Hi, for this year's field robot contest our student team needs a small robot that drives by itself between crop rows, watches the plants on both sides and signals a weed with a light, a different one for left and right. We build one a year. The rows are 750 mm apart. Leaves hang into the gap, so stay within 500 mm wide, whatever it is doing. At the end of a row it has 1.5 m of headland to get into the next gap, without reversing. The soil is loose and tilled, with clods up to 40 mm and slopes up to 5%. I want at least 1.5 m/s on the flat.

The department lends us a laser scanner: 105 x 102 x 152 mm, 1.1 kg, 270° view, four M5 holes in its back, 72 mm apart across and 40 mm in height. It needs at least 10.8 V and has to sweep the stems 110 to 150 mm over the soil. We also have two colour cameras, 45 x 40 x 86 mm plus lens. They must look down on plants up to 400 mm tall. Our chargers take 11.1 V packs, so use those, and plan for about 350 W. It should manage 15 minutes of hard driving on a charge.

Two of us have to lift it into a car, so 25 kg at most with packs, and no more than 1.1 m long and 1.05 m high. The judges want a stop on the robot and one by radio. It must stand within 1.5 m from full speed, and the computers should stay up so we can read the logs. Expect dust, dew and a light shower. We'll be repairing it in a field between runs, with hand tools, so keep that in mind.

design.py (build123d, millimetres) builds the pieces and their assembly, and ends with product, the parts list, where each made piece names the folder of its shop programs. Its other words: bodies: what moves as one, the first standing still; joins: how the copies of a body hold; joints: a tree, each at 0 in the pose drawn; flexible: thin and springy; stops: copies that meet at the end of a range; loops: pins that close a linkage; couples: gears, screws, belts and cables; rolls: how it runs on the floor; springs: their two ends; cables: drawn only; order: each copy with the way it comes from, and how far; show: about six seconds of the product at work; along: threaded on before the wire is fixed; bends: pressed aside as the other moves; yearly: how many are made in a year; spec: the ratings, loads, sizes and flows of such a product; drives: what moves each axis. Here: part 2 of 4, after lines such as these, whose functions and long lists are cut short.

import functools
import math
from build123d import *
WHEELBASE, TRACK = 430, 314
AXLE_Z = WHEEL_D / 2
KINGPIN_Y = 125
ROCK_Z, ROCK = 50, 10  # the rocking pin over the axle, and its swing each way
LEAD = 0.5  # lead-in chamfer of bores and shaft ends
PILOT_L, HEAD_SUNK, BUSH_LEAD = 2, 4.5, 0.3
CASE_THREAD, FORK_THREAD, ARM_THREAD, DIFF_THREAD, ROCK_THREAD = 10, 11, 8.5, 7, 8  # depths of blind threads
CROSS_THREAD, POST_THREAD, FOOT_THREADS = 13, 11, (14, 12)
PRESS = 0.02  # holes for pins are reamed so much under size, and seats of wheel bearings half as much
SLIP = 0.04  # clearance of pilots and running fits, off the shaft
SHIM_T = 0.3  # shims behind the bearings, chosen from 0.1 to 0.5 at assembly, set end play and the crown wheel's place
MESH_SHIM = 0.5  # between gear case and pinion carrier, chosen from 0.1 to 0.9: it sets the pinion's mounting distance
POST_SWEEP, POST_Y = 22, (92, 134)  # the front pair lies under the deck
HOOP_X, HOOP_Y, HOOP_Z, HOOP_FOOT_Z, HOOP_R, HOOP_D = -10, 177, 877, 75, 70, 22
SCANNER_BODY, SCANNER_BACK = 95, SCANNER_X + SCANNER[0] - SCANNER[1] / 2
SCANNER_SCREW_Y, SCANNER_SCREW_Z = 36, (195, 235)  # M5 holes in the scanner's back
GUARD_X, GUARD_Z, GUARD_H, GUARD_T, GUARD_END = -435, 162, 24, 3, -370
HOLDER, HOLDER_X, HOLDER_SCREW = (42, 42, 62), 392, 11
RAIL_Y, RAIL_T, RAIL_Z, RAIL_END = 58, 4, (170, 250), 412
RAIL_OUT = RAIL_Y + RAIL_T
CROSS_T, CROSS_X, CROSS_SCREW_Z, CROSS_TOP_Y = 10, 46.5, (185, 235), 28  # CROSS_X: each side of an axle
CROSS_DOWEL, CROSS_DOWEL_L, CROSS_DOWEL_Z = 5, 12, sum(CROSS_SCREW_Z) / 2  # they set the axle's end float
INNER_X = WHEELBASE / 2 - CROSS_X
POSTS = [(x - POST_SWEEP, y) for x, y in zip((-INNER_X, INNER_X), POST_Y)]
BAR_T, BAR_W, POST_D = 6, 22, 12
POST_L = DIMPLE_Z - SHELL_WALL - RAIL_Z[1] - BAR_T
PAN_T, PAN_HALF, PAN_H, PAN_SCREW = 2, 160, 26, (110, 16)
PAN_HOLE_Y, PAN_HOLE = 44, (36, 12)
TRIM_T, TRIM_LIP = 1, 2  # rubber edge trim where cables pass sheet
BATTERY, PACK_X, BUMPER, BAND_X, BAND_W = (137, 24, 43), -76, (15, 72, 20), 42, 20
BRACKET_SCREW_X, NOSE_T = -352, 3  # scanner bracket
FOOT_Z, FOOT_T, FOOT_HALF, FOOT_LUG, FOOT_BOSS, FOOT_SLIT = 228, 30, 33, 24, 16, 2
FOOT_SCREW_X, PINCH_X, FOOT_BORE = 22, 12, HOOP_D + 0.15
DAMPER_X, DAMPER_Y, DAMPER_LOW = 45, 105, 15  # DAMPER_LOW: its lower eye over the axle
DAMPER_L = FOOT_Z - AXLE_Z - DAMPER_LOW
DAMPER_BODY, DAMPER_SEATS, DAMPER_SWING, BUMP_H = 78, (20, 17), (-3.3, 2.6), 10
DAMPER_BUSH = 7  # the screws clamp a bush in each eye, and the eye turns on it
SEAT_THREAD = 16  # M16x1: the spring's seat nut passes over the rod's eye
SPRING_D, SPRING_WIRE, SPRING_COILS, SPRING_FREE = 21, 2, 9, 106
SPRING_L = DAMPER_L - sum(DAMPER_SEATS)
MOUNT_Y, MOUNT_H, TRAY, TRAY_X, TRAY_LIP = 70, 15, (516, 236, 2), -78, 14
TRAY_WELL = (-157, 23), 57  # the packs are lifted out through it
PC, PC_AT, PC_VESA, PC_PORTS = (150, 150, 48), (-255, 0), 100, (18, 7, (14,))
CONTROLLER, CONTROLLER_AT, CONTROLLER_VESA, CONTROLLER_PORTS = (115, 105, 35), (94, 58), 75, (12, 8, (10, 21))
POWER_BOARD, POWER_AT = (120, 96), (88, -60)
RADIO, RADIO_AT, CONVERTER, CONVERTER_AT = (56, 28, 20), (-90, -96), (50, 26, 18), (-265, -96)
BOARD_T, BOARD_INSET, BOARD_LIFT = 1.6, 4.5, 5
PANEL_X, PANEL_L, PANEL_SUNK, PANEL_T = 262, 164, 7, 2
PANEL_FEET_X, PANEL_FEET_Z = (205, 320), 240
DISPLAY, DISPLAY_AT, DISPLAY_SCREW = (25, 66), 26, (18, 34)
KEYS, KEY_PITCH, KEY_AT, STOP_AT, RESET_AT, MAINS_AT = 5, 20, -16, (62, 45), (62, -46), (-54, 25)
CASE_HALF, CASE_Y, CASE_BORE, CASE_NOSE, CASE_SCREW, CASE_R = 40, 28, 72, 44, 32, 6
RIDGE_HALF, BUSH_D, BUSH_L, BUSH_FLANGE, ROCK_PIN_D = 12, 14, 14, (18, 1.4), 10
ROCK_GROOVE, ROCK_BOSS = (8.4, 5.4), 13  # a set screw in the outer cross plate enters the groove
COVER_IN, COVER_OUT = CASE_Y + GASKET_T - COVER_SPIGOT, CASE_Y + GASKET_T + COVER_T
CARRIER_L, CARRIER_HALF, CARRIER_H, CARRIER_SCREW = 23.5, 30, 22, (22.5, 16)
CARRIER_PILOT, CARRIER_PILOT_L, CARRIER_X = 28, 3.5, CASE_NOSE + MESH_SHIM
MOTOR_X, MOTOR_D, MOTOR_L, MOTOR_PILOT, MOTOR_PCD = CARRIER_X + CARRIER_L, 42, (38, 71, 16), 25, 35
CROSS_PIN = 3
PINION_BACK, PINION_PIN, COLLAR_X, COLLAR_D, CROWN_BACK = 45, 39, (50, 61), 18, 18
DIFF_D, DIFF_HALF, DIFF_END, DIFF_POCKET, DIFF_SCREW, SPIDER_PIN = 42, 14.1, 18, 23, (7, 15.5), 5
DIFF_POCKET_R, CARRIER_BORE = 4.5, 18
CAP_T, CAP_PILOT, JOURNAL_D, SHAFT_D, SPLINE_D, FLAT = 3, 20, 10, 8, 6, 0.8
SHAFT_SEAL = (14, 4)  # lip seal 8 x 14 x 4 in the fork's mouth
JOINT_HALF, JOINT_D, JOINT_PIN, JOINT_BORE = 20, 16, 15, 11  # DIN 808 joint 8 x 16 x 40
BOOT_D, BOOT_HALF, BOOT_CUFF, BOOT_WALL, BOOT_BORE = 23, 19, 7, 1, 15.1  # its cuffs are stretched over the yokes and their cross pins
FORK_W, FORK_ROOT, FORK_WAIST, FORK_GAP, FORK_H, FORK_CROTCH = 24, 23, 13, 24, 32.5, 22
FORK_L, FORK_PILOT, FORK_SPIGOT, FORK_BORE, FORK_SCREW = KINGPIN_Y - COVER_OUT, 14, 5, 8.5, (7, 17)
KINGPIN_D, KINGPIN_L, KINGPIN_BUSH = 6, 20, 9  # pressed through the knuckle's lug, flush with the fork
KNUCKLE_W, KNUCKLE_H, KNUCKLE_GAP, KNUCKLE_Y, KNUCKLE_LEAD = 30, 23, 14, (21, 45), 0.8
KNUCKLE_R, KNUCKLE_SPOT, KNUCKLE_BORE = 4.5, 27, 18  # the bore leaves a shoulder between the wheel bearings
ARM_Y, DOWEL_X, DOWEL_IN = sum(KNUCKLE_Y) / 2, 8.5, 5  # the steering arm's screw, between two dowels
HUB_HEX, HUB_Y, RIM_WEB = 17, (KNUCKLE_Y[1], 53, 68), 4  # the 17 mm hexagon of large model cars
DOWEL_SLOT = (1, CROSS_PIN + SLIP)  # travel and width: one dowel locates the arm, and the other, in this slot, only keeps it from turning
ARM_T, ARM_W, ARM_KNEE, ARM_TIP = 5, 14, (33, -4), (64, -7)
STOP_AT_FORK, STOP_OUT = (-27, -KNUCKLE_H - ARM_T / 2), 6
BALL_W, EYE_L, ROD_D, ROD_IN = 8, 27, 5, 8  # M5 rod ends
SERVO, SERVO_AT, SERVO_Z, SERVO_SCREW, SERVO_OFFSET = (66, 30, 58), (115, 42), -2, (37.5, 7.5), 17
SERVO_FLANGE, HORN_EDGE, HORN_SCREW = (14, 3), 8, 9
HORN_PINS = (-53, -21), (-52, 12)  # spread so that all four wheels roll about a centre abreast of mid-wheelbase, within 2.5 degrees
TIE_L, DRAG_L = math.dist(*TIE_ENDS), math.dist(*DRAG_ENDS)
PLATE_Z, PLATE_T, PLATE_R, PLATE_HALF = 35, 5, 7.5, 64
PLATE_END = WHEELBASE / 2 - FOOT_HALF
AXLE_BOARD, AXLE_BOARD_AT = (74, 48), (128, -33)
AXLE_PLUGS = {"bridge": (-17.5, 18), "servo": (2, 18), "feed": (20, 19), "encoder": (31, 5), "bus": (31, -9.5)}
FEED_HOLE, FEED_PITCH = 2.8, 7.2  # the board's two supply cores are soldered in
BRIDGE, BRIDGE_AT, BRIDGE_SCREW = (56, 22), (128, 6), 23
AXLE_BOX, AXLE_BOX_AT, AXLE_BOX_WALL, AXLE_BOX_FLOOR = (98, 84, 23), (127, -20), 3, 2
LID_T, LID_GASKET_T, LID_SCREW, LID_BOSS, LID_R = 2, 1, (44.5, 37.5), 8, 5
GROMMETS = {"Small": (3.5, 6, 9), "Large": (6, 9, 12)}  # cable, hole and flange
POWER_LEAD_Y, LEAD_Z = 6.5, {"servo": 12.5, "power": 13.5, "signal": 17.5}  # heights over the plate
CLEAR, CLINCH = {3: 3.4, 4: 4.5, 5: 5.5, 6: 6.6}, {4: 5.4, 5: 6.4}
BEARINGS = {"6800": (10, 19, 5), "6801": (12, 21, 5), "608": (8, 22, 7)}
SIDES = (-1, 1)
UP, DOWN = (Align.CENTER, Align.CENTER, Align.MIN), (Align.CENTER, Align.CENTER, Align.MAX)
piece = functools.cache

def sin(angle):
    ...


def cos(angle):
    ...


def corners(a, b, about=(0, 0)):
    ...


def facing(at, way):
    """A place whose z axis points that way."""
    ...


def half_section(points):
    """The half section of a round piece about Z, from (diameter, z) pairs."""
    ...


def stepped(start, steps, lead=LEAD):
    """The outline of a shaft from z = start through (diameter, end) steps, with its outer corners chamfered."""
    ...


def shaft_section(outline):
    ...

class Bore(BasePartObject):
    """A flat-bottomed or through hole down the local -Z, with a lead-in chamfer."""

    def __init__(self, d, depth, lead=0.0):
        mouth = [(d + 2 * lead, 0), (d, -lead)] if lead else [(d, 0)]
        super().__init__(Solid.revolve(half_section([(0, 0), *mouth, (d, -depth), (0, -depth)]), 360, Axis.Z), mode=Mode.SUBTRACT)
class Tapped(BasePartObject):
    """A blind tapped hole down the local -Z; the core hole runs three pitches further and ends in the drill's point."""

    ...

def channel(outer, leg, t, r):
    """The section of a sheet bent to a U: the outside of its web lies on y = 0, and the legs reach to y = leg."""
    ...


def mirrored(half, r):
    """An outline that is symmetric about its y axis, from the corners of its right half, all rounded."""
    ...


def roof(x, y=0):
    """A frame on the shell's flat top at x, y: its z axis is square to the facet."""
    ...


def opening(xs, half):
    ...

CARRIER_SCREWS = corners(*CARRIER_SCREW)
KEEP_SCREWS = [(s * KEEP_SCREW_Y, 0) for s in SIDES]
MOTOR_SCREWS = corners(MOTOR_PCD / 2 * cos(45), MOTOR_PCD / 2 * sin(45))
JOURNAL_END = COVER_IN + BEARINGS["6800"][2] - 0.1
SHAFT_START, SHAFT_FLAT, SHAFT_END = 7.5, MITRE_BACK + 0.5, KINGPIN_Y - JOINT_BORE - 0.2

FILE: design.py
HALF_SHAFT = stepped(SHAFT_START, [(SPLINE_D - 0.02, JOURNAL_END + 0.4), (SHAFT_D - 0.02, SHAFT_END)])


@piece
def make_half_shaft():
    """About Z, with z = 0 in the differential's middle."""
    with BuildPart() as shaft:
        revolve(shaft_section(HALF_SHAFT), Axis.Z)
        with Locations((SPLINE_D / 2 - FLAT, 0, SHAFT_FLAT)):
            Box(3, 10, 10, align=(Align.MIN, Align.CENTER, Align.MAX), mode=Mode.SUBTRACT)
        with Locations((0, 0, KINGPIN_Y - JOINT_PIN)):
            Cylinder((CROSS_PIN - PRESS) / 2, 10, rotation=(0, 90, 0), mode=Mode.SUBTRACT)
    return shaft.part


def joint_yoke(turn):
    """Half of a universal joint, along +Z from its centre; the cross pin's hole lies along X."""
    with BuildPart() as yoke:
        with BuildSketch(Plane.YZ.rotated((0, 0, turn))):
            Circle(3.4)
            Polygon((-3.4, 0), (3.4, 0), (3.8, 10), (-3.8, 10), align=None)
            Circle(1.78, mode=Mode.SUBTRACT)
        extrude(amount=JOINT_D / 2, both=True)
        Cylinder(JOINT_D / 2, 30, mode=Mode.INTERSECT)
        Box(10, 20, 30, rotation=(0, 0, turn), mode=Mode.SUBTRACT)
        revolve(shaft_section(stepped(9.8, [(JOINT_D, JOINT_HALF)])), Axis.Z)
        with Locations((0, 0, JOINT_HALF)):
            Bore(SHAFT_D, JOINT_HALF - JOINT_BORE, 0.3)
        with Locations((0, 0, JOINT_PIN)):
            Cylinder(CROSS_PIN / 2, 20, rotation=(0, 90, 0), mode=Mode.SUBTRACT)
    return yoke.part


@piece
def make_inner_yoke():
    return joint_yoke(90)


@piece
def make_outer_yoke():
    return joint_yoke(0)


@piece
def make_joint_cross():
    with BuildPart() as cross:
        for turn in ((0, 90, 0), (90, 0, 0)):
            Cylinder(1.75, JOINT_D - 1, rotation=turn)
            Cylinder(2.8, 9.9, rotation=turn)
    return cross.part


@piece
def make_joint_boot():
    """About Z, with the joint's centre on z = 0; at its free size."""
    cuff, root = BOOT_HALF - BOOT_CUFF, JOINT_D + 4
    half = [(BOOT_BORE + 2 * BOOT_WALL, BOOT_HALF), (BOOT_BORE + 2 * BOOT_WALL, cuff), (BOOT_D, 2 * cuff / 3), (root, cuff / 3)]
    skin = [*half, (BOOT_D, 0), *[(d, -z) for d, z in half[::-1]]]
    with BuildPart() as boot:
        revolve(half_section([*skin, *[(d - 2 * BOOT_WALL, z) for d, z in skin[::-1]]]), Axis.Z)
    return boot.part


@piece
def make_shaft_seal():
    """Stands on z = 0; its lip is drawn a little into the shaft."""
    d, width = SHAFT_SEAL
    with BuildPart() as seal:
        revolve(half_section([(d - 0.6, 0), (d, 0.3), (d, width), (SHAFT_D + 0.4, width), (SHAFT_D - 0.3, 1.2), (SHAFT_D + 0.8, 0.4), (SHAFT_D + 2, 0.4), (SHAFT_D + 2, width - 1), (d - 2, width - 1), (d - 2, 0)]), Axis.Z)
    return seal.part


SHAFT_FRONT, SHAFT_BACK, MOTOR_SHAFT_L = 26, MOTOR_X - 2.2, 20
PINION_SHAFT = stepped(SHAFT_FRONT, [(SHAFT_D - 0.02, PINION_BACK + 0.1), (12.01, COLLAR_X[0]), (14.8, COLLAR_X[0] + 1), (COLLAR_D, COLLAR_X[1] - 1), (14.8, COLLAR_X[1]), (12.01, SHAFT_BACK)], 0.4)
SOCKET_DEPTH, SET_SCREW_X = MOTOR_SHAFT_L - 1.5, sum(COLLAR_X) / 2
CARRIER_SEAT = MOTOR_X - PINION_BACK + SHIM_T
SOCKET_CORE = (SHAFT_D - 0.3, SOCKET_DEPTH + 0.6)  # runs on past the reamer
KEY_HOLE = (0, -CARRIER_H, SET_SCREW_X - CARRIER_X)  # a key reaches the coupling's set screw through it, and a plug shuts it


@piece
def make_pinion_shaft():
    """About Z, with z = 0 in the differential's middle; its socket takes the gearhead's 8 mm shaft."""
    with BuildPart() as shaft:
        revolve(shaft_section(PINION_SHAFT), Axis.Z)
        with Locations((0, 0, SHAFT_BACK)):
            Bore(SHAFT_D, SOCKET_DEPTH, LEAD)
            Bore(*SOCKET_CORE)
        with Locations((0, 0, PINION_PIN)):
            Cylinder((CROSS_PIN - PRESS) / 2, 10, rotation=(90, 0, 0), mode=Mode.SUBTRACT)
        with Locations(facing((COLLAR_D / 2, 0, SET_SCREW_X), (1, 0, 0))):
            Bore(5, COLLAR_D / 2)
    return shaft.part


@piece
def make_pinion_carrier():
    """z = 0 lies on the mesh shim, and the motor comes on top; x is across the robot."""
    with BuildPart() as carrier:
        with BuildSketch():
            RectangleRounded(2 * CARRIER_HALF, 2 * CARRIER_H, 3)
        extrude(amount=CARRIER_L)
        revolve(shaft_section(stepped(-CARRIER_PILOT_L, [(CARRIER_PILOT - SLIP, 1)])), Axis.Z)
        with Locations((0, 0, CARRIER_L)):
            Bore(MOTOR_PILOT, PILOT_L, LEAD)
            Bore(BEARINGS["6801"][1], CARRIER_SEAT)
            Bore(CARRIER_BORE, CARRIER_L + CARRIER_PILOT_L)
        with Locations([(x, y, CARRIER_L) for x, y in CARRIER_SCREWS]):
            Bore(CLEAR[4], CARRIER_L)
        with Locations([facing((x, y, 0), (0, 0, -1)) for x, y in MOTOR_SCREWS]):
            Bore(6, HEAD_SUNK)
            Bore(CLEAR[3], CARRIER_L)
        with Locations([(x, y, CARRIER_L) for x, y in KEEP_SCREWS]):
            Bore(6, HEAD_SUNK)
            Bore(CLEAR[3], CARRIER_L)
        with Locations(facing(KEY_HOLE, (0, -1, 0))):
            Bore(5, CARRIER_H)
    return carrier.part


@piece
def make_mesh_shim():
    with BuildPart() as shim:
        with BuildSketch():
            RectangleRounded(2 * CASE_Y, 2 * CARRIER_H - 2, 2)
            Circle(CARRIER_PILOT / 2 + 0.25, mode=Mode.SUBTRACT)
            for spots, m in ((CARRIER_SCREWS, 4), (KEEP_SCREWS, 3)):
                with Locations(spots):
                    Circle(CLEAR[m] / 2, mode=Mode.SUBTRACT)
        extrude(amount=MESH_SHIM)
    return shim.part


@piece
def make_gearmotor():
    """Gearhead, motor and encoder, from the mounting face up +Z."""
    head, motor, encoder = MOTOR_L
    with BuildPart() as unit:
        revolve(shaft_section(stepped(-2, [(MOTOR_PILOT - SLIP, 0), (MOTOR_D, head), (MOTOR_D - 2, head + motor), (32, head + motor + encoder)])), Axis.Z)
        with Locations(facing((0, 0, -2), (0, 0, -1))):
            Bore(18, 1)
            Bore(SHAFT_D + 0.05, 24)
        with Locations([facing((x, y, 0), (0, 0, -1)) for x, y in MOTOR_SCREWS]):
            Bore(3, 8)
    return unit.part


@piece
def make_gearmotor_shaft():
    with BuildPart() as shaft:
        revolve(shaft_section(stepped(-MOTOR_SHAFT_L, [(SHAFT_D - 0.02, 21.9)])), Axis.Z)
        with Locations((SHAFT_D / 2 - 0.6, 0, -4)):
            Box(2, 10, MOTOR_SHAFT_L, align=(Align.MIN, Align.CENTER, Align.MAX), mode=Mode.SUBTRACT)
    return shaft.part


# ---------------------------------------------------------------- wheel corner and steering


def fork_side(stock=0):
    """In y and z; stock carries it on past its root."""
    half = [(-FORK_L - stock, FORK_ROOT), (16 - FORK_L, FORK_ROOT), (28 - FORK_L, FORK_WAIST), (-50, FORK_WAIST), (-33, FORK_H), (FORK_W / 2, FORK_H), (FORK_W / 2, FORK_GAP), (-FORK_CROTCH, FORK_GAP)]
    with BuildSketch() as side:
        Polygon(*[(y, -z) for y, z in half], *half[::-1], align=None)
        fillet(side.vertices().filter_by(lambda v: -FORK_L + 1 < v.X < 0), 6)
    return side.sketch


@piece
def make_fork():
    with BuildPart() as fork:
        with BuildSketch(Plane.YZ):
            add(fork_side())
        extrude(amount=FORK_W / 2, both=True)
        with BuildSketch():
            Rectangle(2 * FORK_W, FORK_W, align=(Align.CENTER, Align.MIN))
            Circle(FORK_W / 2 + 0.01, mode=Mode.SUBTRACT)
        extrude(amount=FORK_H, both=True, mode=Mode.SUBTRACT)
        with Locations(facing((0, -FORK_L, 0), (0, -1, 0))):
            add(Solid.revolve(shaft_section(stepped(-1, [(FORK_PILOT - SLIP, FORK_SPIGOT)])), 360, Axis.Z))
        with Locations(facing((0, -FORK_CROTCH, 0), (0, 1, 0))):
            Bore(FORK_BORE, FORK_L)
            Bore(*SHAFT_SEAL, LEAD)
        with Locations([facing((x, -FORK_L, z), (0, -1, 0)) for x, z in corners(*FORK_SCREW)]):
            Tapped(4, FORK_THREAD)
        with Locations([facing((0, 0, s * FORK_GAP), (0, 0, -s)) for s in SIDES]):
            Bore(KINGPIN_BUSH, FORK_H - FORK_GAP, LEAD)
        with Locations(facing((FORK_W / 2, *STOP_AT_FORK), (1, 0, 0))):
            Bore(4, FORK_W)
    return fork.part


def knuckle_side(stock=0):
    """In y and z; stock carries it on past the lugs' ends."""
    half = [(KNUCKLE_Y[0], KNUCKLE_GAP), (-KNUCKLE_W / 2 - stock, KNUCKLE_GAP), (-KNUCKLE_W / 2 - stock, KNUCKLE_H), (KNUCKLE_Y[1], KNUCKLE_H)]
    with BuildSketch() as side:
        Polygon(*[(y, -z) for y, z in half], *half[::-1], align=None)
        fillet(side.vertices().filter_by(lambda v: v.X > 0), KNUCKLE_R)
    return side.sketch


ARM_DOWELS = [(s * DOWEL_X, ARM_Y) for s in SIDES]


@piece
def make_knuckle():
    _, seat, width = BEARINGS["608"]
    with BuildPart() as knuckle:
        with BuildSketch(), Locations((0, KNUCKLE_Y[1])):
            SlotCenterToCenter(2 * KNUCKLE_Y[1], KNUCKLE_W, rotation=90)
        extrude(amount=KNUCKLE_H, both=True)
        chamfer(knuckle.edges().filter_by(Axis.Z, reverse=True), KNUCKLE_LEAD)  # leads the lugs in between the bushes
        with BuildSketch(Plane.YZ):
            add(knuckle_side(1))
        extrude(amount=KNUCKLE_W, both=True, mode=Mode.INTERSECT)
        for s, y in zip(SIDES, KNUCKLE_Y):
            with Locations(facing((0, y, 0), (0, s, 0))):
                Bore(seat - PRESS / 2, width, LEAD)
                Bore(KNUCKLE_BORE, 2 * width)
                Cylinder(KNUCKLE_SPOT / 2, KNUCKLE_R, align=UP, mode=Mode.SUBTRACT)
            with Locations(facing((0, 0, s * KNUCKLE_H), (0, 0, s))):
                Bore(KINGPIN_D - PRESS, KNUCKLE_H, LEAD)
        with Locations(facing((0, ARM_Y, -KNUCKLE_H), (0, 0, -1))):
            Tapped(5, ARM_THREAD)
        with Locations([facing((x, y, -KNUCKLE_H), (0, 0, -1)) for x, y in ARM_DOWELS]):
            Bore(CROSS_PIN - PRESS, DOWEL_IN + 1)
            Bore(CROSS_PIN - 0.3, DOWEL_IN + 2)
    return knuckle.part


HEX_CORNERS = HUB_HEX / cos(30)
HUB = stepped(JOINT_BORE + 0.2, [(SHAFT_D, HUB_Y[0]), (12, HUB_Y[0] + 1), (HEX_CORNERS - 0.4, HUB_Y[1]), (8, HUB_Y[2])], 0.8)
HUB_RELIEF = (6.2, 2.5)  # behind the M8 thread


@piece
def make_hub():
    """About Z, with z = 0 on the kingpin."""
    with BuildPart() as hub:
        revolve(shaft_section(HUB), Axis.Z)
        with BuildSketch():
            RegularPolygon(HUB_HEX / 2, 6, major_radius=False)
        extrude(amount=HUB_Y[2], mode=Mode.INTERSECT)
        with Locations((0, 0, HUB_Y[1])):
            Cylinder(5, HUB_RELIEF[1], align=UP, mode=Mode.SUBTRACT)
            Cylinder(HUB_RELIEF[0] / 2, HUB_RELIEF[1], align=UP)
        with Locations((0, 0, JOINT_PIN)):
            Cylinder((CROSS_PIN - PRESS) / 2, 10, rotation=(0, 90, 0), mode=Mode.SUBTRACT)
    return hub.part


@piece
def make_steering_arm():
    with BuildPart() as arm:
        with BuildSketch():
            with BuildLine() as line:
                FilletPolyline(ARM_DOWELS[0], (DOWEL_X + 8, ARM_Y), ARM_KNEE, ARM_TIP, radius=ARM_W)
            SlotArc(line.wire(), ARM_W)
            for spots, d in (([ARM_TIP, (0, ARM_Y)], CLEAR[5]), (ARM_DOWELS[1:], CROSS_PIN)):
                with Locations(spots):
                    Circle(d / 2, mode=Mode.SUBTRACT)
            with Locations(ARM_DOWELS[0]):
                SlotCenterToCenter(*DOWEL_SLOT, mode=Mode.SUBTRACT)
        extrude(amount=ARM_T / 2, both=True)
    return arm.part


HORN_SCREWS = [(HORN_SCREW * cos(a), HORN_SCREW * sin(a)) for a in range(0, 360, 90)]


@piece
def make_servo_horn():
    """A bell crank with a tapped hole for each link."""
    with BuildPart() as horn:
        with BuildSketch():
            Polygon((6, -7), (6, 7), *HORN_PINS[::-1], align=None)
            offset(amount=HORN_EDGE)
            with BuildSketch(mode=Mode.SUBTRACT) as window:
                Polygon((-2 * HORN_SCREW, -10), (-2 * HORN_SCREW, 7), *[(x + HORN_EDGE, 0.85 * y) for x, y in HORN_PINS[::-1]], align=None)
                fillet(window.vertices(), 5)
            for spots, d in (([(0, 0)], 7), (HORN_PINS, ROD_D), (HORN_SCREWS, CLEAR[3])):
                with Locations(*spots):
                    Circle(d / 2, mode=Mode.SUBTRACT)
        extrude(amount=ARM_T)
    return horn.part


def link_rod(centres):
    length = centres - 2 * (EYE_L - ROD_IN)
    with BuildPart() as rod:
        revolve(shaft_section(stepped(-length / 2, [(ROD_D, length / 2)], 0.4)), Axis.Z)
    return rod.part


@piece
def make_tie_rod():
    return link_rod(TIE_L)


@piece
def make_drag_link():
    return link_rod(DRAG_L)


@piece
def make_rod_end():
    """The eye lies about Z, and the tapped shank along +x."""
    with BuildPart() as end:
        Cylinder(8, 6)
        with Locations(facing((EYE_L, 0, 0), (1, 0, 0))):
            Cylinder(3.75, EYE_L - 9.5, align=DOWN)
            Bore(ROD_D, ROD_IN + 3)
        with Locations((8.5, 0, 0)):
            Box(4, 7, 5.5)
        Sphere(5.58, mode=Mode.SUBTRACT)
    return end.part


@piece
def make_rod_end_ball():
    with BuildPart() as ball:
        Sphere(5.55)
        Cylinder(6, BALL_W, mode=Mode.INTERSECT)
        Cylinder(ROD_D / 2 + 0.02, BALL_W, mode=Mode.SUBTRACT)
    return ball.part


SERVO_SCREWS = corners(*SERVO_SCREW, (SERVO_OFFSET, 0))
SAVER_H = SERVO_Z - 2 + KNUCKLE_H


@piece
def make_servo():
    """Upside down: the origin lies where the output shaft leaves the case."""
    length, width, height = SERVO
    with BuildPart() as servo:
        with Locations((SERVO_OFFSET, 0, 0)):
            Box(length, width, height, align=UP)
            fillet(servo.edges().filter_by(Axis.Z), 2.5)
        with BuildSketch(Plane.XY.offset(SERVO_FLANGE[0])), Locations((SERVO_OFFSET, 0)):
            RectangleRounded(2 * SERVO_SCREW[0] + 10, width - 2, 3)
        extrude(amount=SERVO_FLANGE[1])
        with Locations([(x, y, sum(SERVO_FLANGE)) for x, y in SERVO_SCREWS]):
            Bore(CLEAR[4], SERVO_FLANGE[1])
        with Locations(facing((0, 0, 0), (0, 0, -1))):
            Bore(10.05, 14)
    return servo.part


@piece
def make_servo_output():
    with BuildPart() as output:
        Cylinder(5, 13.95, align=UP)
        with BuildSketch():
            RegularPolygon(4, 15)  # the 15-tooth spline of giant servos
        extrude(amount=-8)
        with Locations(facing((0, 0, -8), (0, 0, -1))):
            Bore(3, 9)
    return output.part


@piece
def make_servo_saver():
    with BuildPart() as saver:
        revolve(shaft_section(stepped(-SAVER_H, [(26, 7 - SAVER_H), (20, -3), (24, 0)])), Axis.Z)
        with BuildSketch():
            RegularPolygon(4.01, 15)
        extrude(amount=-6, mode=Mode.SUBTRACT)
        with Locations(facing((0, 0, -SAVER_H), (0, 0, -1))):
            Bore(6.5, SAVER_H - 9)
            Bore(CLEAR[3], SAVER_H)
        with Locations([facing((x, y, -SAVER_H), (0, 0, -1)) for x, y in HORN_SCREWS]):
            Bore(3, 6.8)
    return saver.part


def board_holes(size, at=(0, 0)):
    return corners(size[0] / 2 - BOARD_INSET, size[1] / 2 - BOARD_INSET, at)


BRIDGE_SCREWS = [(BRIDGE_AT[0] + s * BRIDGE_SCREW, BRIDGE_AT[1]) for s in SIDES]
PLATE_TAPS = board_holes(AXLE_BOARD, AXLE_BOARD_AT) + BRIDGE_SCREWS
PLATE_SERVO = [(SERVO_AT[0] + x, SERVO_AT[1] + y) for x, y in SERVO_SCREWS]


def plate_front():
    """The flange that is screwed to the pinion carrier, below its bend, in y and z."""
    top = PLATE_Z - PLATE_R
    with BuildSketch() as flange:
        Polygon((-PLATE_HALF, top), (-PLATE_HALF, top - 12), (-CASE_Y - 4, -CARRIER_H), (CASE_Y + 4, -CARRIER_H), (PLATE_HALF, top - 12), (PLATE_HALF, top), align=None)
        Circle(MOTOR_D / 2 + 0.5, mode=Mode.SUBTRACT)
        Rectangle(24, 30, align=(Align.CENTER, Align.MAX), mode=Mode.SUBTRACT)
        with Locations(CARRIER_SCREWS):
            Circle(CLEAR[4] / 2, mode=Mode.SUBTRACT)
    return flange.sketch


def plate_rear():
    """The flange with the wings for the dampers, below its bend, in y and z."""
    top, low, tip = PLATE_Z - PLATE_R, DAMPER_LOW - 11, DAMPER_Y + 9
    half = [(CASE_Y, top - 8), (CASE_Y, low), (tip, low), (tip, top - 3), (PLATE_HALF, top - 3), (PLATE_HALF, top)]
    with BuildSketch() as flange:
        Polygon(*half, *[(-y, z) for y, z in half[::-1]], align=None)
        fillet(flange.vertices().filter_by(lambda v: v.Y < top - 1), 2.5)
        with Locations([(s * DAMPER_Y, DAMPER_LOW) for s in SIDES]):
            Circle(CLEAR[5] / 2, mode=Mode.SUBTRACT)
    return flange.sketch


@piece
def make_axle_plate():
    outer = PLATE_END + PLATE_T - MOTOR_X
    with BuildPart() as plate:
        with BuildSketch(Plane.XZ), Locations(Pos(MOTOR_X + outer / 2, PLATE_Z + PLATE_T) * Rot(0, 0, 180)):
            add(channel(outer, PLATE_T + PLATE_R, PLATE_T, PLATE_R))
        extrude(amount=PLATE_HALF, both=True)
        for x, flange in ((MOTOR_X, plate_front()), (PLATE_END, plate_rear())):
            with BuildSketch(Plane.YZ.offset(x)):
                add(flange)
            extrude(amount=PLATE_T, dir=(1, 0, 0))
        with BuildSketch(Plane.XY.offset(PLATE_Z)):
            with Locations((SERVO_AT[0] + SERVO_OFFSET, SERVO_AT[1])):
                RectangleRounded(SERVO[0] + 1, SERVO[1] + 1, 2)
            with Locations(PLATE_SERVO):
                Circle(CLEAR[4] / 2)
            with Locations(PLATE_TAPS):
                Circle(1.5)
        extrude(amount=PLATE_T, mode=Mode.SUBTRACT)
    return plate.part


def axle_plug(name):
    return tuple(a + b for a, b in zip(AXLE_BOARD_AT, AXLE_PLUGS[name]))


def box_ports():
    """The grommets of the axle box: the size, and a frame on the outside of the wall whose z points outward; z = 0 lies on the plate."""
    x, y = (middle + size / 2 for middle, size in zip(AXLE_BOX_AT, AXLE_BOX))
    return [("Small", facing((axle_plug("servo")[0], y, LEAD_Z["servo"]), (0, 1, 0))),
            *[("Small", facing((x, axle_plug(name)[1], LEAD_Z["signal"]), (1, 0, 0))) for name in ("encoder", "bus")],
            *[("Large", facing((x, s * POWER_LEAD_Y, LEAD_Z["power"]), (1, 0, 0))) for s in SIDES]]


LID_SCREWS = corners(*LID_SCREW, AXLE_BOX_AT)


def box_rim(hole):
    """The top of the axle box's wall, with its four bosses."""
    length, width, _ = AXLE_BOX
    with BuildSketch() as rim:
        with Locations(AXLE_BOX_AT):
            RectangleRounded(length, width, LID_R)
        with BuildSketch(mode=Mode.SUBTRACT), Locations(AXLE_BOX_AT):
            Rectangle(length - 2 * AXLE_BOX_WALL, width - 2 * AXLE_BOX_WALL)
            with Locations(corners(LID_SCREW[0] + LID_BOSS / 2, LID_SCREW[1] + LID_BOSS / 2)):
                RectangleRounded(2 * LID_BOSS, 2 * LID_BOSS, LID_BOSS / 2, mode=Mode.SUBTRACT)
        with Locations(LID_SCREWS):
            Circle(hole / 2, mode=Mode.SUBTRACT)
    return rim.sketch


@piece
def make_axle_box():
    """A closed tub for axle board and motor bridge; their screws pass through its floor into the plate, which is z = 0."""
    with BuildPart() as box:
        extrude(box_rim(2.3), amount=AXLE_BOX[2])
        with BuildSketch(), Locations(AXLE_BOX_AT):
            RectangleRounded(*AXLE_BOX[:2], LID_R)
        extrude(amount=AXLE_BOX_FLOOR)
        with Locations(PLATE_TAPS):
            Cylinder(3.5, BOARD_LIFT, align=UP)
            Cylinder(CLEAR[3] / 2, BOARD_LIFT, align=UP, mode=Mode.SUBTRACT)
        for size, port in box_ports():
            with Locations(port):
                Bore(GROMMETS[size][1], AXLE_BOX_WALL)
    return box.part


@piece
def make_lid_gasket():
    with BuildPart() as gasket:
        extrude(box_rim(3.2), amount=LID_GASKET_T)
    return gasket.part


@piece
def make_axle_lid():
    """z = 0 lies on the gasket; the ribs stiffen it and lead it into the box."""
    length, width, _ = AXLE_BOX
    with BuildPart() as lid:
        with BuildSketch(), Locations(AXLE_BOX_AT):
            RectangleRounded(length, width, LID_R)
        extrude(amount=LID_T)
        chamfer(lid.edges().group_by(Axis.Z)[-1], LEAD)
        with BuildSketch(), Locations(AXLE_BOX_AT):
            with GridLocations(0, width - 2 * AXLE_BOX_WALL - 2.6, 1, 2):
                Rectangle(2 * LID_SCREW[0] - 12, 2)
            with GridLocations(length - 2 * AXLE_BOX_WALL - 2.6, 0, 2, 1):
                Rectangle(2, 2 * LID_SCREW[1] - 12)
        extrude(amount=-2)
        chamfer(lid.edges().group_by(Axis.Z)[0], LEAD)
        with Locations([(x, y, LID_T) for x, y in LID_SCREWS]):
            Bore(3.2, LID_T)
    return lid.part


@piece
def make_grommet(bore, hole, flange):
    """The outside of the wall is z = 0."""
    inside = -AXLE_BOX_WALL
    with BuildPart() as grommet:
        revolve(half_section([(bore, 1.5), (flange - 1.5, 1.5), (flange, 0), (hole, 0), (hole, inside), (flange, inside), (flange - 1.5, inside - 1.5), (bore, inside - 1.5)]), Axis.Z)
    return grommet.part


def bare_board(size):
    with BuildPart() as board:
        with BuildSketch():
            Rectangle(*size)
            with Locations(board_holes(size)):
                Circle(1.6, mode=Mode.SUBTRACT)
        extrude(amount=BOARD_T)
    return board.part


@piece
def make_axle_board():
    with BuildPart() as board:
        add(bare_board(AXLE_BOARD))
        with Locations((*AXLE_PLUGS["feed"], BOARD_T)), GridLocations(FEED_PITCH, 0, 2, 1):
            Bore(FEED_HOLE, BOARD_T)
    return board.part


@piece
def make_motor_bridge():
    with BuildPart() as bridge:
        Box(*BRIDGE, BOARD_T, align=UP)
        with Locations((-4, 0, BOARD_T)), GridLocations(8, 9, 3, 2):
            Box(6, 6, 2, align=UP)
        with Locations((14, 0, BOARD_T)):
            Box(8, 20, 10, align=UP)  # screw terminals for supply and motor
        with Locations([(s * BRIDGE_SCREW, 0, BOARD_T) for s in SIDES]):
            Bore(3.2, BOARD_T)
    return bridge.part


@piece
def make_damper_body():
    """Hangs from its eye at the origin, whose axis is X."""
    with BuildPart() as body:
        revolve(shaft_section(stepped(-DAMPER_BODY, [(16, -DAMPER_SEATS[0]), (22, 4 - DAMPER_SEATS[0]), (19, -8)], 0.8)), Axis.Z)
        add(damper_eye(-1))
        with Locations(facing((0, 0, -DAMPER_BODY), (0, 0, -1))):
            Bore(4.05, DAMPER_BODY - 20)
    return body.part


def damper_eye(way):
    with BuildPart() as eye:
        with BuildSketch(Plane.YZ):
            with Locations((0, way * 4.5)):
                SlotCenterToCenter(9, 12, rotation=90)
            Circle(DAMPER_BUSH / 2 + 0.03, mode=Mode.SUBTRACT)
        extrude(amount=BALL_W / 2 - 0.1, both=True)
    return eye.part


@piece
def make_damper_rod():
    with BuildPart() as rod:
        revolve(shaft_section(stepped(8, [(SEAT_THREAD, DAMPER_SEATS[1]), (4, DAMPER_L - 42)], 0.4)), Axis.Z)
        add(damper_eye(1))
    return rod.part


@piece
def make_spring_cup():
    with BuildPart() as cup:
        revolve(half_section([(SEAT_THREAD, 0), (23, 0), (24, 0.5), (24, 4), (SEAT_THREAD, 4)]), Axis.Z)
        with PolarLocations(12, 12):
            Cylinder(1, 3, align=UP, mode=Mode.SUBTRACT)
    return cup.part


# ---------------------------------------------------------------- frame

CROSS_PLATES = [a * WHEELBASE / 2 + b * CROSS_X for a in SIDES for b in SIDES]


def rail_holes():
    """Plain holes (x, z, d) and tapped M4 holes (x, z) of a rail."""
    clear = [(x, z, CLEAR[5]) for x in CROSS_PLATES for z in CROSS_SCREW_Z]
    clear += [(s * FOOT_SCREW_X, FOOT_Z, CLEAR[6]) for s in SIDES] + [(s * PAN_SCREW[0], RAIL_Z[0] + PAN_SCREW[1], CLEAR[4]) for s in SIDES]
    clear += [(x, CROSS_DOWEL_Z, CROSS_DOWEL) for x in CROSS_PLATES]
    clear.append((BRACKET_SCREW_X, SCANNER_SCREW_Z[0], CLEAR[5]))
    return clear, [(a * HOLDER_X + b * HOLDER_SCREW, GUARD_Z) for a in SIDES for b in SIDES] + [(x, PANEL_FEET_Z) for x in PANEL_FEET_X]


@piece
def make_rail():
    """Flat in x and y, where y is the height over the ground."""
    low, high = RAIL_Z
    clear, tapped = rail_holes()
    with BuildPart() as rail:
        with BuildSketch():
            add(mirrored([(330, low), (356, GUARD_Z - 14), (RAIL_END, GUARD_Z - 14), (RAIL_END, GUARD_Z + 16), (372, GUARD_Z + 30), (368, high)], 6))
            for x, length in ((215, 60), (302, 46), (72, 50)):
                with Locations([(s * x, (low + high) / 2) for s in SIDES]):
                    RectangleRounded(length, 38, 12, mode=Mode.SUBTRACT)
            for x, z, d in clear:
                with Locations((x, z)):
                    Circle(d / 2, mode=Mode.SUBTRACT)
            with Locations(tapped):
                Circle(2, mode=Mode.SUBTRACT)
            with Locations((BRACKET_SCREW_X, SCANNER_SCREW_Z[1])):
                SlotCenterToCenter(4, CLEAR[5], mode=Mode.SUBTRACT)  # sets the scanner's pitch
        extrude(amount=RAIL_T)
    return rail.part

@piece
def make_cross_plate():
    """Flat in x and y about the rocking pin."""
    low, high = (z - AXLE_Z - ROCK_Z for z in RAIL_Z)
    with BuildPart() as plate:
        with BuildSketch() as outline:
            Polygon((-RAIL_Y, high), (-RAIL_Y, low), (-9, -ROCK_BOSS), (9, -ROCK_BOSS), (RAIL_Y, low), (RAIL_Y, high), align=None)
            fillet(outline.vertices().group_by(Axis.Y)[0], 12)
            add(mirrored([(0, 14), (RAIL_Y - 21, low + 14), (RAIL_Y - 21, high - 21)], 10), mode=Mode.SUBTRACT)
        extrude(amount=CROSS_T / 2, both=True)
        with Locations([facing((0, 0, s * CROSS_T / 2), (0, 0, s)) for s in SIDES]):
            Bore(ROCK_PIN_D, CROSS_T / 2, LEAD)
        with Locations([facing(at, way) for at, way in cross_plate_dowels()]):
            Bore(CROSS_DOWEL - PRESS, CROSS_DOWEL_L - RAIL_T + 2)
        with Locations([facing(at, way) for at, way in cross_plate_taps()]):
            Tapped(5, CROSS_THREAD)
        with Locations(facing((0, -ROCK_BOSS, 0), (0, -1, 0))):
            Bore(5, ROCK_BOSS)
    return plate.part


def cross_plate_dowels():
    return [((s * RAIL_Y, CROSS_DOWEL_Z - AXLE_Z - ROCK_Z, 0), (s, 0, 0)) for s in SIDES]


def cross_plate_taps():
    pin_z = AXLE_Z + ROCK_Z
    return [((s * RAIL_Y, z - pin_z, 0), (s, 0, 0)) for s in SIDES for z in CROSS_SCREW_Z] + [((s * CROSS_TOP_Y, RAIL_Z[1] - pin_z, 0), (0, 1, 0)) for s in SIDES]


FOOT_NECK = DAMPER_Y + 8


def foot_plan():
    x, y, r = HOOP_X, HOOP_Y, FOOT_BOSS
    with BuildSketch() as plan:
        Polygon((-FOOT_HALF, RAIL_OUT), (FOOT_HALF, RAIL_OUT), (FOOT_HALF, FOOT_NECK), (4, y - 34), (4, y - r), (FOOT_LUG, y - r), (FOOT_LUG, y + r), (x - r, y + r), (x - r, y - 34), (-FOOT_HALF, FOOT_NECK), align=None)
        fillet(plan.vertices().sort_by_distance((x - r, y + r, 0))[0], r - 1)
        fillet(plan.vertices().filter_by(lambda v: RAIL_OUT < v.Y < y - r + 1 and abs(v.X - FOOT_LUG) > 1), 7)
        with Locations((-2, RAIL_OUT + 40)):
            RectangleRounded(26, 48, 8, mode=Mode.SUBTRACT)
    return plan.sketch


@piece
def make_hoop_foot():
    """The right-hand foot, about its own mid-height; the left one is turned over."""
    x, y, r = HOOP_X, HOOP_Y, FOOT_BOSS
    with BuildPart() as foot:
        with BuildSketch():
            add(foot_plan())
            with Locations((x, y)):
                Rectangle(FOOT_LUG - x, FOOT_SLIT, align=(Align.MIN, Align.CENTER), mode=Mode.SUBTRACT)
        extrude(amount=FOOT_T / 2, both=True)
        with Locations([facing((x, y, s * FOOT_T / 2), (0, 0, s)) for s in SIDES]):
            Bore(FOOT_BORE, FOOT_T / 2, LEAD)
        with Locations([facing((s * FOOT_SCREW_X, RAIL_OUT, 0), (0, -1, 0)) for s in SIDES]):
            Tapped(6, FOOT_THREADS[0])
        with Locations([facing((s * FOOT_HALF, DAMPER_Y, 0), (s, 0, 0)) for s in SIDES]):
            Tapped(5, FOOT_THREADS[1])
        with Locations(facing((PINCH_X, y + r, 0), (0, 1, 0))):
            Bore(CLEAR[5], r)
            Bore(5, 2 * r)
    return foot.part


@piece
def make_post_bar():
    with BuildPart() as bar:
        with BuildSketch():
            with BuildLine() as line:
                FilletPolyline((-POST_SWEEP, -POST_Y[1]), (-POST_SWEEP, -POST_Y[0]), (0, -MOUNT_Y - 4), (0, MOUNT_Y + 4), (-POST_SWEEP, POST_Y[0]), (-POST_SWEEP, POST_Y[1]), radius=BAR_W * 0.6)
            SlotArc(line.wire(), BAR_W)
            with Locations([(0, s * CROSS_TOP_Y) for s in SIDES]):
                Circle(CLEAR[5] / 2, mode=Mode.SUBTRACT)
            with Locations([(-POST_SWEEP, s * y) for s in SIDES for y in POST_Y]):
                Circle(CLEAR[5] / 2, mode=Mode.SUBTRACT)
            with Locations([(0, s * MOUNT_Y) for s in SIDES]):
                Circle(2, mode=Mode.SUBTRACT)
        extrude(amount=BAR_T)
    return bar.part


@piece
def make_shell_post():
    with BuildPart() as post:
        revolve(shaft_section(stepped(0, [(POST_D, POST_L)])), Axis.Z)
        with Locations(facing((0, 0, 0), (0, 0, -1)), (0, 0, POST_L)):
            Tapped(5, POST_THREAD)
    return post.part


PACK_HALF = 1.5 * BATTERY[1]
BAND_SLOTS = corners(BAND_X, PACK_HALF + 1, (PACK_X, 0))


def edge_trim(hole, t):
    """A rubber channel on the edge of a hole in a sheet that lies on z = 0."""
    with BuildPart() as trim:
        for z, height, grow in ((-TRIM_T, TRIM_T, TRIM_LIP), (0, t, 0), (t, TRIM_T, TRIM_LIP)):
            with BuildSketch(Plane.XY.offset(z)):
                add(offset(hole, grow, mode=Mode.PRIVATE) if grow else hole)
                add(offset(hole, -TRIM_T, mode=Mode.PRIVATE), mode=Mode.SUBTRACT)
            extrude(amount=height)
    return trim.part


@piece
def make_pan_trim():
    return edge_trim(SlotOverall(*PAN_HOLE), PAN_T)


def pan_openings():
    with BuildSketch() as openings:
        with Locations(BAND_SLOTS):
            SlotOverall(BAND_W + 5, 4)
        with Locations([(0, s * PAN_HOLE_Y) for s in SIDES]):
            SlotOverall(*PAN_HOLE)
    return openings.sketch


@piece
def make_belly_pan():
    with BuildPart() as pan:
        with BuildSketch(Plane.YZ):
            add(channel(2 * RAIL_Y, PAN_H, PAN_T, PAN_T))
        extrude(amount=PAN_HALF, both=True)
        extrude(pan_openings(), amount=PAN_T, mode=Mode.SUBTRACT)
        with Locations([facing((s * PAN_SCREW[0], 0, PAN_SCREW[1]), (0, 1, 0)) for s in SIDES]):
            Cylinder(CLINCH[4] / 2, 2 * RAIL_OUT, mode=Mode.SUBTRACT)
    return pan.part


@piece
def make_battery():
    with BuildPart() as pack:
        Box(*BATTERY, align=UP)
        fillet(pack.edges(), 3)
    return pack.part


@piece
def make_battery_bumper():
    with BuildPart() as bumper:
        Box(*BUMPER, align=UP)
    return bumper.part


@piece
def make_battery_band():
    height = BATTERY[2] + PAN_T
    with BuildPart() as band:
        with BuildSketch(Plane.YZ), Locations((0, height / 2)):
            RectangleRounded(2 * PACK_HALF + 3, height + 3, 2)
            RectangleRounded(2 * PACK_HALF, height, 0.5, mode=Mode.SUBTRACT)
        extrude(amount=BAND_W / 2, both=True)
    return band.part


NOSE_BRACKET = (42, 62, 38, 22)  # leg, height, and the window for the scanner's plugs
NOSE_MID = sum(SCANNER_SCREW_Z) / 2
NOSE_PITCH = SCANNER_SCREW_Z[1] - NOSE_MID


@piece
def make_scanner_bracket():
    """Its web lies on z = 0 against the scanner's back; x is across the robot and y up."""
    leg, height, *window = NOSE_BRACKET
    with BuildPart() as bracket:
        with BuildSketch(Plane.XZ):
            add(channel(2 * RAIL_Y, leg, NOSE_T, NOSE_T))
        extrude(amount=height / 2, both=True)
        with BuildSketch():
            RectangleRounded(*window, 6)
            with Locations(corners(SCANNER_SCREW_Y, NOSE_PITCH)):
                Circle(CLEAR[5] / 2)
        extrude(amount=NOSE_T, mode=Mode.SUBTRACT)
        with Locations([facing((0, s * NOSE_PITCH, BRACKET_SCREW_X - SCANNER_BACK), (1, 0, 0)) for s in SIDES]):
            Cylinder(CLINCH[5] / 2, 2 * RAIL_OUT, mode=Mode.SUBTRACT)
    return bracket.part


# ---------------------------------------------------------------- electronics

SOCKET_SUNK = 4


def ear_screws(size, at=(0, 0)):
    return [(at[0] + s * (size[0] / 2 + 5), at[1]) for s in SIDES]


def tray_holes():
    """Round holes (x, y, d) of the tray."""
    m4 = corners(INNER_X, MOUNT_Y) + corners(PC_VESA / 2, PC_VESA / 2, PC_AT) + corners(CONTROLLER_VESA / 2, CONTROLLER_VESA / 2, CONTROLLER_AT)
    m3 = ear_screws(RADIO, RADIO_AT) + ear_screws(CONVERTER, CONVERTER_AT)
    posts = [(POSTS[0][0], s * POSTS[0][1]) for s in SIDES]
    return [(*p, d) for spots, d in ((m4, CLEAR[4]), (m3, CLEAR[3]), (board_holes(POWER_BOARD, POWER_AT), 4.2), (posts, POST_D + 8)) for p in spots]


@piece
def make_tray():
    length, width, t = TRAY
    with BuildPart() as tray:
        with BuildSketch(Plane.YZ.offset(TRAY_X)):
            add(channel(width, TRAY_LIP, t, t))
        extrude(amount=length / 2, both=True)
        for x, y, d in tray_holes():
            with Locations((x, y, t)):
                Bore(d, t)
        extrude(opening(*TRAY_WELL), amount=t, mode=Mode.SUBTRACT)
    return tray.part


@piece
def make_tray_trim():
    return edge_trim(opening(*TRAY_WELL), TRAY[2])


def computer(size, vesa, ports):
    """A fanless computer with a VESA pattern underneath, fins on top and sockets in its -x face; ports is their pitch, count and heights."""
    pitch, count, rows = ports
    with BuildPart() as case:
        Box(*size, align=UP)
        fillet(case.edges().filter_by(Axis.Z), 5)
        with Locations((0, 0, size[2])), GridLocations(0, 9, 1, int(size[1] / 9) - 1):
            Box(size[0], 5, 12, mode=Mode.SUBTRACT)
        with Locations([(-size[0] / 2, 0, z) for z in rows]), GridLocations(0, pitch, 1, count):
            Box(2 * SOCKET_SUNK, 0.75 * pitch, 8, mode=Mode.SUBTRACT)
        with Locations([facing((x, y, 0), (0, 0, -1)) for x, y in corners(vesa / 2, vesa / 2)]):
            Bore(4, 8)
    return case.part


@piece
def make_vision_computer():
    return computer(PC, PC_VESA, PC_PORTS)


@piece
def make_control_computer():
    return computer(CONTROLLER, CONTROLLER_VESA, CONTROLLER_PORTS)


def eared_case(size):
    with BuildPart() as case:
        Box(*size, align=UP)
        fillet(case.edges().filter_by(Axis.Z), 3)
        with BuildSketch():
            SlotOverall(size[0] + 20, 12)
        extrude(amount=2)
        with Locations([(x, y, 2) for x, y in ear_screws(size)]):
            Bore(CLEAR[3], 2)
    return case.part


@piece
def make_converter():
    return eared_case(CONVERTER)


@piece
def make_radio_stop():
    with BuildPart() as radio:
        add(eared_case(RADIO))
        with Locations((-18, 0, RADIO[2])):
            Cylinder(3.5, 45, align=UP)  # aerial
    return radio.part


@piece
def make_power_board():
    return bare_board(POWER_BOARD)


PANEL_PLACE = roof(PANEL_X) * Pos(0, 0, -PANEL_SUNK)
PANEL_KEYS = [(KEY_AT, (k - KEYS // 2) * KEY_PITCH) for k in range(KEYS)]
PANEL_SWITCHES = [(MAINS_AT[0], s * MAINS_AT[1]) for s in SIDES]
DISPLAY_SCREWS = corners(*DISPLAY_SCREW, (DISPLAY_AT, 0))
PANEL_FEET = [(p.X, p.Z) for p in ((PANEL_PLACE.inverse() * Pos(x, 0, PANEL_FEET_Z)).position for x in PANEL_FEET_X)]


def panel_face():
    """The openings in the panel's face."""
    with BuildSketch() as holes:
        with Locations((DISPLAY_AT, 0)):
            Rectangle(*DISPLAY)
        with Locations(PANEL_SWITCHES):
            Rectangle(19.2, 12.9)
        with Locations(*PANEL_KEYS, RESET_AT):
            Circle(6.1)
        with Locations(STOP_AT):
            Circle(8.1)
        with Locations(DISPLAY_SCREWS):
            Circle(CLEAR[3] / 2)
    return holes.sketch


def panel_leg():
    """A side of the panel below its bend, with two feet, in the panel's x and z."""
    top, half = -2 * PANEL_T, PANEL_L / 2
    (x0, z0), (x1, z1) = PANEL_FEET
    with BuildSketch() as leg:
        Polygon((-half, top), (-half, top - 14), (x0 - 9, z0 - 9), (x0 + 11, z0 - 9), (x0 + 11, top - 24), (x1 - 26, top - 24), (x1 - 11, z1 - 9), (x1 + 9, z1 - 9), (half, top - 14), (half, top), align=None)
        fillet(leg.vertices().filter_by(lambda v: v.Y < top - 1), 5)
        with Locations(PANEL_FEET):
            Circle(CLEAR[4] / 2, mode=Mode.SUBTRACT)
    return leg.sketch


@piece
def make_panel():
    """Its face is z = 0, and x runs down the rear deck."""
    with BuildPart() as panel:
        with BuildSketch(Plane.YZ), Locations(Rot(0, 0, 180)):
            add(channel(2 * (RAIL_OUT + PANEL_T), 2 * PANEL_T, PANEL_T, PANEL_T))
        extrude(amount=PANEL_L / 2, both=True)
        with BuildSketch(*[Plane.XZ.offset(s * (RAIL_OUT + PANEL_T / 2)) for s in SIDES]):
            add(panel_leg())
        extrude(amount=PANEL_T / 2, both=True)
        extrude(panel_face(), amount=-PANEL_T, mode=Mode.SUBTRACT)
    return panel.part


@piece
def make_display():
    """A 16 x 2 character module behind the panel, whose face is z = 0."""
    with BuildPart() as display:
        with Locations((0, 0, -PANEL_T - 5)):
            Box(2 * DISPLAY_SCREW[0] + 7, 2 * DISPLAY_SCREW[1] + 8, BOARD_T, align=DOWN)
            Box(DISPLAY[0] - 1, DISPLAY[1] - 1, 8, align=UP)
        with Locations([(x, y, -PANEL_T) for x, y in corners(*DISPLAY_SCREW)]):
            Cylinder(2.6, 5, align=DOWN)
            Bore(3, 7)
        with Locations((0, 0, 1)):
            Box(DISPLAY[0] - 9, DISPLAY[1] - 7, 1, mode=Mode.SUBTRACT)
    return display.part


@piece
def make_button(hole, cap, height):
    with BuildPart() as button:
        revolve(shaft_section(stepped(-20, [(hole - 2, -10), (hole, 0), (hole + 3, 2), (min(cap, hole) - 3, 3), (cap, height)], 0.8)), Axis.Z)
    return button.part


@piece
def make_rocker():
    with BuildPart() as rocker:
        Box(19, 12.7, 11, align=DOWN)
        Box(7.8, 4.8, 17, align=DOWN)
        Box(21, 15, 2, align=UP)
        with BuildSketch(Plane.XZ):
            Polygon((-8.3, 2), (8.3, 2), (8.3, 5), (-8.3, 3), align=None)
        extrude(amount=5, both=True)
    return rocker.part


@piece
def make_gyroscope():
    with BuildPart() as gyroscope:
        Box(33, 36, 20, align=UP)
        chamfer(gyroscope.edges().filter_by(Axis.Z), 3)
    return gyroscope.part


@piece
def make_gyroscope_pad():
    with BuildPart() as pad:
        Box(30, 30, 3, align=UP)
    return pad.part


@piece
def make_bobbin():
    """A rubber mount with an M4 stud below and an M4 thread above."""
    with BuildPart() as bobbin:
        Cylinder(7.5, MOUNT_H, align=UP)
        Cylinder(2, 6, align=DOWN)
        with Locations((0, 0, MOUNT_H)):
            Bore(4, 6)
    return bobbin.part


# ---------------------------------------------------------------- standard parts

CAP_HEADS = {3: (5.5, 2.5), 4: (7, 3), 5: (8.5, 4), 6: (10, 5)}
BUTTON_HEADS = {3: (5.7, 1.65, 2), 4: (7.6, 2.2, 2.5), 5: (9.5, 2.75, 3)}


def socket(across, top, depth):
    with BuildPart() as key:
        with BuildSketch(Plane.XY.offset(top)):
            RegularPolygon(across / 2, 6, major_radius=False)
        extrude(amount=-depth)
    return key.part


@piece
def make_cap_screw(m, length):
    head, key = CAP_HEADS[m]
    with BuildPart() as screw:
        revolve(shaft_section([(0.77 * m, -length), (m, 0.12 * m - length), (m, 0), (head, 0), (head, 0.9 * m), (0.9 * head, m)]), Axis.Z)
        add(socket(key, m, 0.55 * m), mode=Mode.SUBTRACT)
    return screw.part


@piece
def make_button_screw(m, length):
    head, height, key = BUTTON_HEADS[m]
    with BuildPart() as screw:
        revolve(shaft_section([(0.77 * m, -length), (m, 0.12 * m - length), (m, 0), (head, 0), (head, 0.15 * height), (0.9 * head, 0.42 * height), (0.7 * head, 0.8 * height), (0.52 * head, height)]), Axis.Z)
        add(socket(key, height, 0.6 * height), mode=Mode.SUBTRACT)
    return screw.part


@piece
def make_kingpin():
    """A dowel pin with a thread in its top, z = 0, by which it is drawn out."""
    with BuildPart() as pin:
        revolve(shaft_section(stepped(-KINGPIN_L, [(KINGPIN_D, 0)])), Axis.Z)
        Bore(4, 6)
    return pin.part


@piece
def make_set_screw(m, length):
    with BuildPart() as screw:
        revolve(shaft_section([(0.77 * m, -length), (m, 0.12 * m - length), (m, 0)]), Axis.Z)
        add(socket(m / 2, 0, m / 2), mode=Mode.SUBTRACT)
    return screw.part


@piece
def make_tapping_screw(d, length):
    with BuildPart() as screw:
        revolve(shaft_section([(0.6, -length), (d, 0.8 * d - length), (d, 0), (5.5, 0), (5.5, 1.4), (3.6, 2.4)]), Axis.Z)
        with Locations((0, 0, 2.4)):
            for turn in (0, 90):
                Box(3, 0.7, 2.4, rotation=(0, 0, turn), mode=Mode.SUBTRACT)
    return screw.part


@piece
def make_nut(m, across, height, collar=0):
    with BuildPart() as nut:
        with BuildSketch():
            RegularPolygon(across / 2, 6, major_radius=False)
        extrude(amount=height)
        revolve(shaft_section([(across, 0), (1.16 * across, 0.06 * across), (1.16 * across, height - 0.06 * across), (across, height)]), Axis.Z, mode=Mode.INTERSECT)
        if collar:
            revolve(shaft_section([(0.94 * across, height), (0.94 * across, collar - 0.6), (0.8 * across, collar)]), Axis.Z)
        Cylinder(m / 2, 30, mode=Mode.SUBTRACT)
    return nut.part


@piece
def make_ring(bore, outside, height):
    """A washer, shim, sleeve or plain ring that stands on z = 0."""
    with BuildPart() as ring:
        revolve(half_section([(bore, 0), (outside, 0), (outside, height), (bore, height)]), Axis.Z)
    return ring.part


@piece
def make_spring():
    """The room that the coil takes as fitted"""
    return make_ring(SPRING_D - 2 * SPRING_WIRE, SPRING_D, SPRING_L)


@piece
def make_clinch_nut(m, shank, body):
    with BuildPart() as nut:
        revolve(half_section([(m, -0.9), (shank, -0.9), (shank, 0), (body, 0), (body, 2), (m, 2)]), Axis.Z)
    return nut.part


@piece
def make_pin(d, length):
    with BuildPart() as pin:
        revolve(shaft_section(stepped(0, [(d, length)], 0.2)), Axis.Z)
    return pin.part


@piece
def make_inner_ring(name):
    bore, outside, width = BEARINGS[name]
    land = bore + 0.325 * (outside - bore)
    with BuildPart() as ring:
        revolve(half_section([(bore + 0.6, 0), (land, 0), (land, width), (bore + 0.6, width), (bore, width - 0.3), (bore, 0.3)]), Axis.Z)
    return ring.part


@piece
def make_outer_ring(name):
    """With its balls and seals."""
    bore, outside, width = BEARINGS[name]
    land, rim = bore + 0.325 * (outside - bore) + 0.06, outside - 0.3 * (outside - bore)
    with BuildPart() as ring:
        revolve(half_section([(land, 0.3), (rim, 0.3), (rim, 0), (outside - 0.6, 0), (outside, 0.3), (outside, width - 0.3), (outside - 0.6, width), (rim, width), (rim, width - 0.3), (land, width - 0.3)]), Axis.Z)
    return ring.part


@piece
def make_gland():
    with BuildPart() as gland:
        revolve(shaft_section([(12, -8), (12, 5.5), (16.7, 5.5), (16.7, 16), (12, 22)]), Axis.Z)
        add(socket(15, 3.5, 3.5))
        Cylinder(3.2, 50, mode=Mode.SUBTRACT)
    return gland.part


# ---------------------------------------------------------------- where each copy lies, what it moves with, and when it goes in

places, bodies = {}, {"frame": []}
joins, joints, loops, couples, drives, stops, springs, bends, wheels, order = ([] for _ in range(10))
X, Y, Z = (1, 0, 0), (0, 1, 0), (0, 0, 1)
OUTWARD, INWARD = (Plane((0, 0, 0), X, (0, s, 0)).location for s in (1, -1))
ALONG = Plane((0, 0, 0), Y, X).location
FLIP = Rot(180, 0, 0)


def point(frame, at=(0, 0, 0)):
    return [round(v, 3) for v in (frame * Pos(*at)).position]


def direction(frame, way):
    return [round(v, 6) for v in (frame * Pos(*way)).position - frame.position]


class Bench:
    """A sub-assembly with its own frame. Each piece is placed on it and takes its turn in the order of assembly."""

    def __init__(self, name, frame=Location(), body="frame"):
        self.name, self.frame, self.body, self.steps = name, frame, body, []

    def place(self, name, spot, body=None):
        places.setdefault(name, []).append(self.frame * spot)
        copy = f"{name}-{len(places[name])}"
        bodies.setdefault(body or self.body, []).append(copy)
        return copy

    def step(self, copies, way=None, travel=0, **more):
        self.steps.append({"put": copies, **({"from": direction(self.frame, way), "travel": travel} if way and self.steps else {}), **more})

    def put(self, name, spot=Location(), way=Z, travel=40, body=None, **more):
        """One copy, which comes from the side that way names in its own frame."""
        copy = self.place(name, spot, body)
        self.step([copy], way and direction(spot, way), travel, **more)
        return copy

    def put_all(self, name, spots, way=Z, travel=40, body=None):
        copies = [self.place(name, spot, body) for spot in spots]
        self.step(copies, direction(spots[0], way), travel)
        return copies

    def unit(self, parts, way=None, travel=40):
        """The parts (name, spot, body) of one bought unit."""
        copies = [self.place(*part) for part in parts]
        self.step(copies, way, travel)
        return copies

    def bearing(self, name, spot, way, inner, outer):
        return self.unit([(f"Bearing {name} inner ring", spot, inner), (f"Bearing {name} outer ring", spot, outer)], direction(spot, way), 30)

    def take(self, other, way=None, travel=100, **more):
        order.append({"group": other.name, "steps": other.steps})
        self.step(["@" + other.name], way, travel, **more)

    def joint(self, name, on, moves, at, axis, kind="hinge", **more):
        joints.append({"name": name, "type": kind, "on": on, "moves": moves, "at": point(self.frame, at), "axis": direction(self.frame, axis), **more})

    def loop(self, a, b, at, axis):
        loops.append({"between": [a, b], "at": point(self.frame, at), "axis": direction(self.frame, axis)})


def join(how, copies, *others):
    joins.extend([copy, other, how] for copy in ([copies] if isinstance(copies, str) else copies) for other in others)


def side_frame(s):
    return Rot(0, 0, 0 if s > 0 else 180)


def side_name(end, s):
    return f"{end} {'right' if (s > 0) == (end == 'front') else 'left'}"


def differential(end, frame):
    """Case, four mitre gears, crown wheel and cap, with the bearings on their journals."""
    body = f"{end} differential"
    bench = Bench(body, frame, body)
    case = bench.put("Differential case", OUTWARD)
    shafts = {s: f"{side_name(end, s)} half shaft" for s in SIDES}
    gears = {1: bench.put("Side gear", OUTWARD, (0, 0, -1), body=shafts[1])}
    spiders = {s: bench.put("Spider gear", Plane((0, 0, 0), (0, -1, 0), (s, 0, 0)).location, X, body=f"{end} spider {'AB'[s > 0]}") for s in SIDES}
    join("press", bench.put("Spider pin", Pos(-20, 0, 0) * ALONG, travel=45), case)
    gears[-1] = bench.put("Side gear", side_frame(-1) * OUTWARD, body=shafts[-1])
    crown = bench.put("Crown wheel", INWARD)
    cap = bench.put("Differential cap", INWARD)
    bench.put_all("Cap screw M3x12", [INWARD * Pos(x, y, CROWN_BACK + CAP_T) for x, y in corners(*DIFF_SCREW)])
    rings = {}
    for s, journal in zip(SIDES, (cap, case)):
        inner, rings[s] = bench.bearing("6800", side_frame(s) * OUTWARD * Pos(0, 0, COVER_IN), Z, body, f"{end} axle")
        join("press", inner, journal)
    bench.joint(f"{end} drive", f"{end} axle", body, (0, 0, 0), Y)
    for s in SIDES:
        bench.joint(shafts[s], body, shafts[s], (0, s * DIFF_END, 0), Y)
        bench.joint(f"{end} spider {'AB'[s > 0]}", body, f"{end} spider {'AB'[s > 0]}", (s * 10, 0, 0), (s, 0, 0))
        couples.append({"follows": f"{end} spider {'AB'[s > 0]}", "drive": shafts[1], "ratio": -1, "between": [spiders[s], gears[1]]})
    couples.append({"follows": shafts[-1], "drive": f"{end} spider B", "ratio": 1, "between": [gears[-1], spiders[1]]})
    return bench, crown, rings
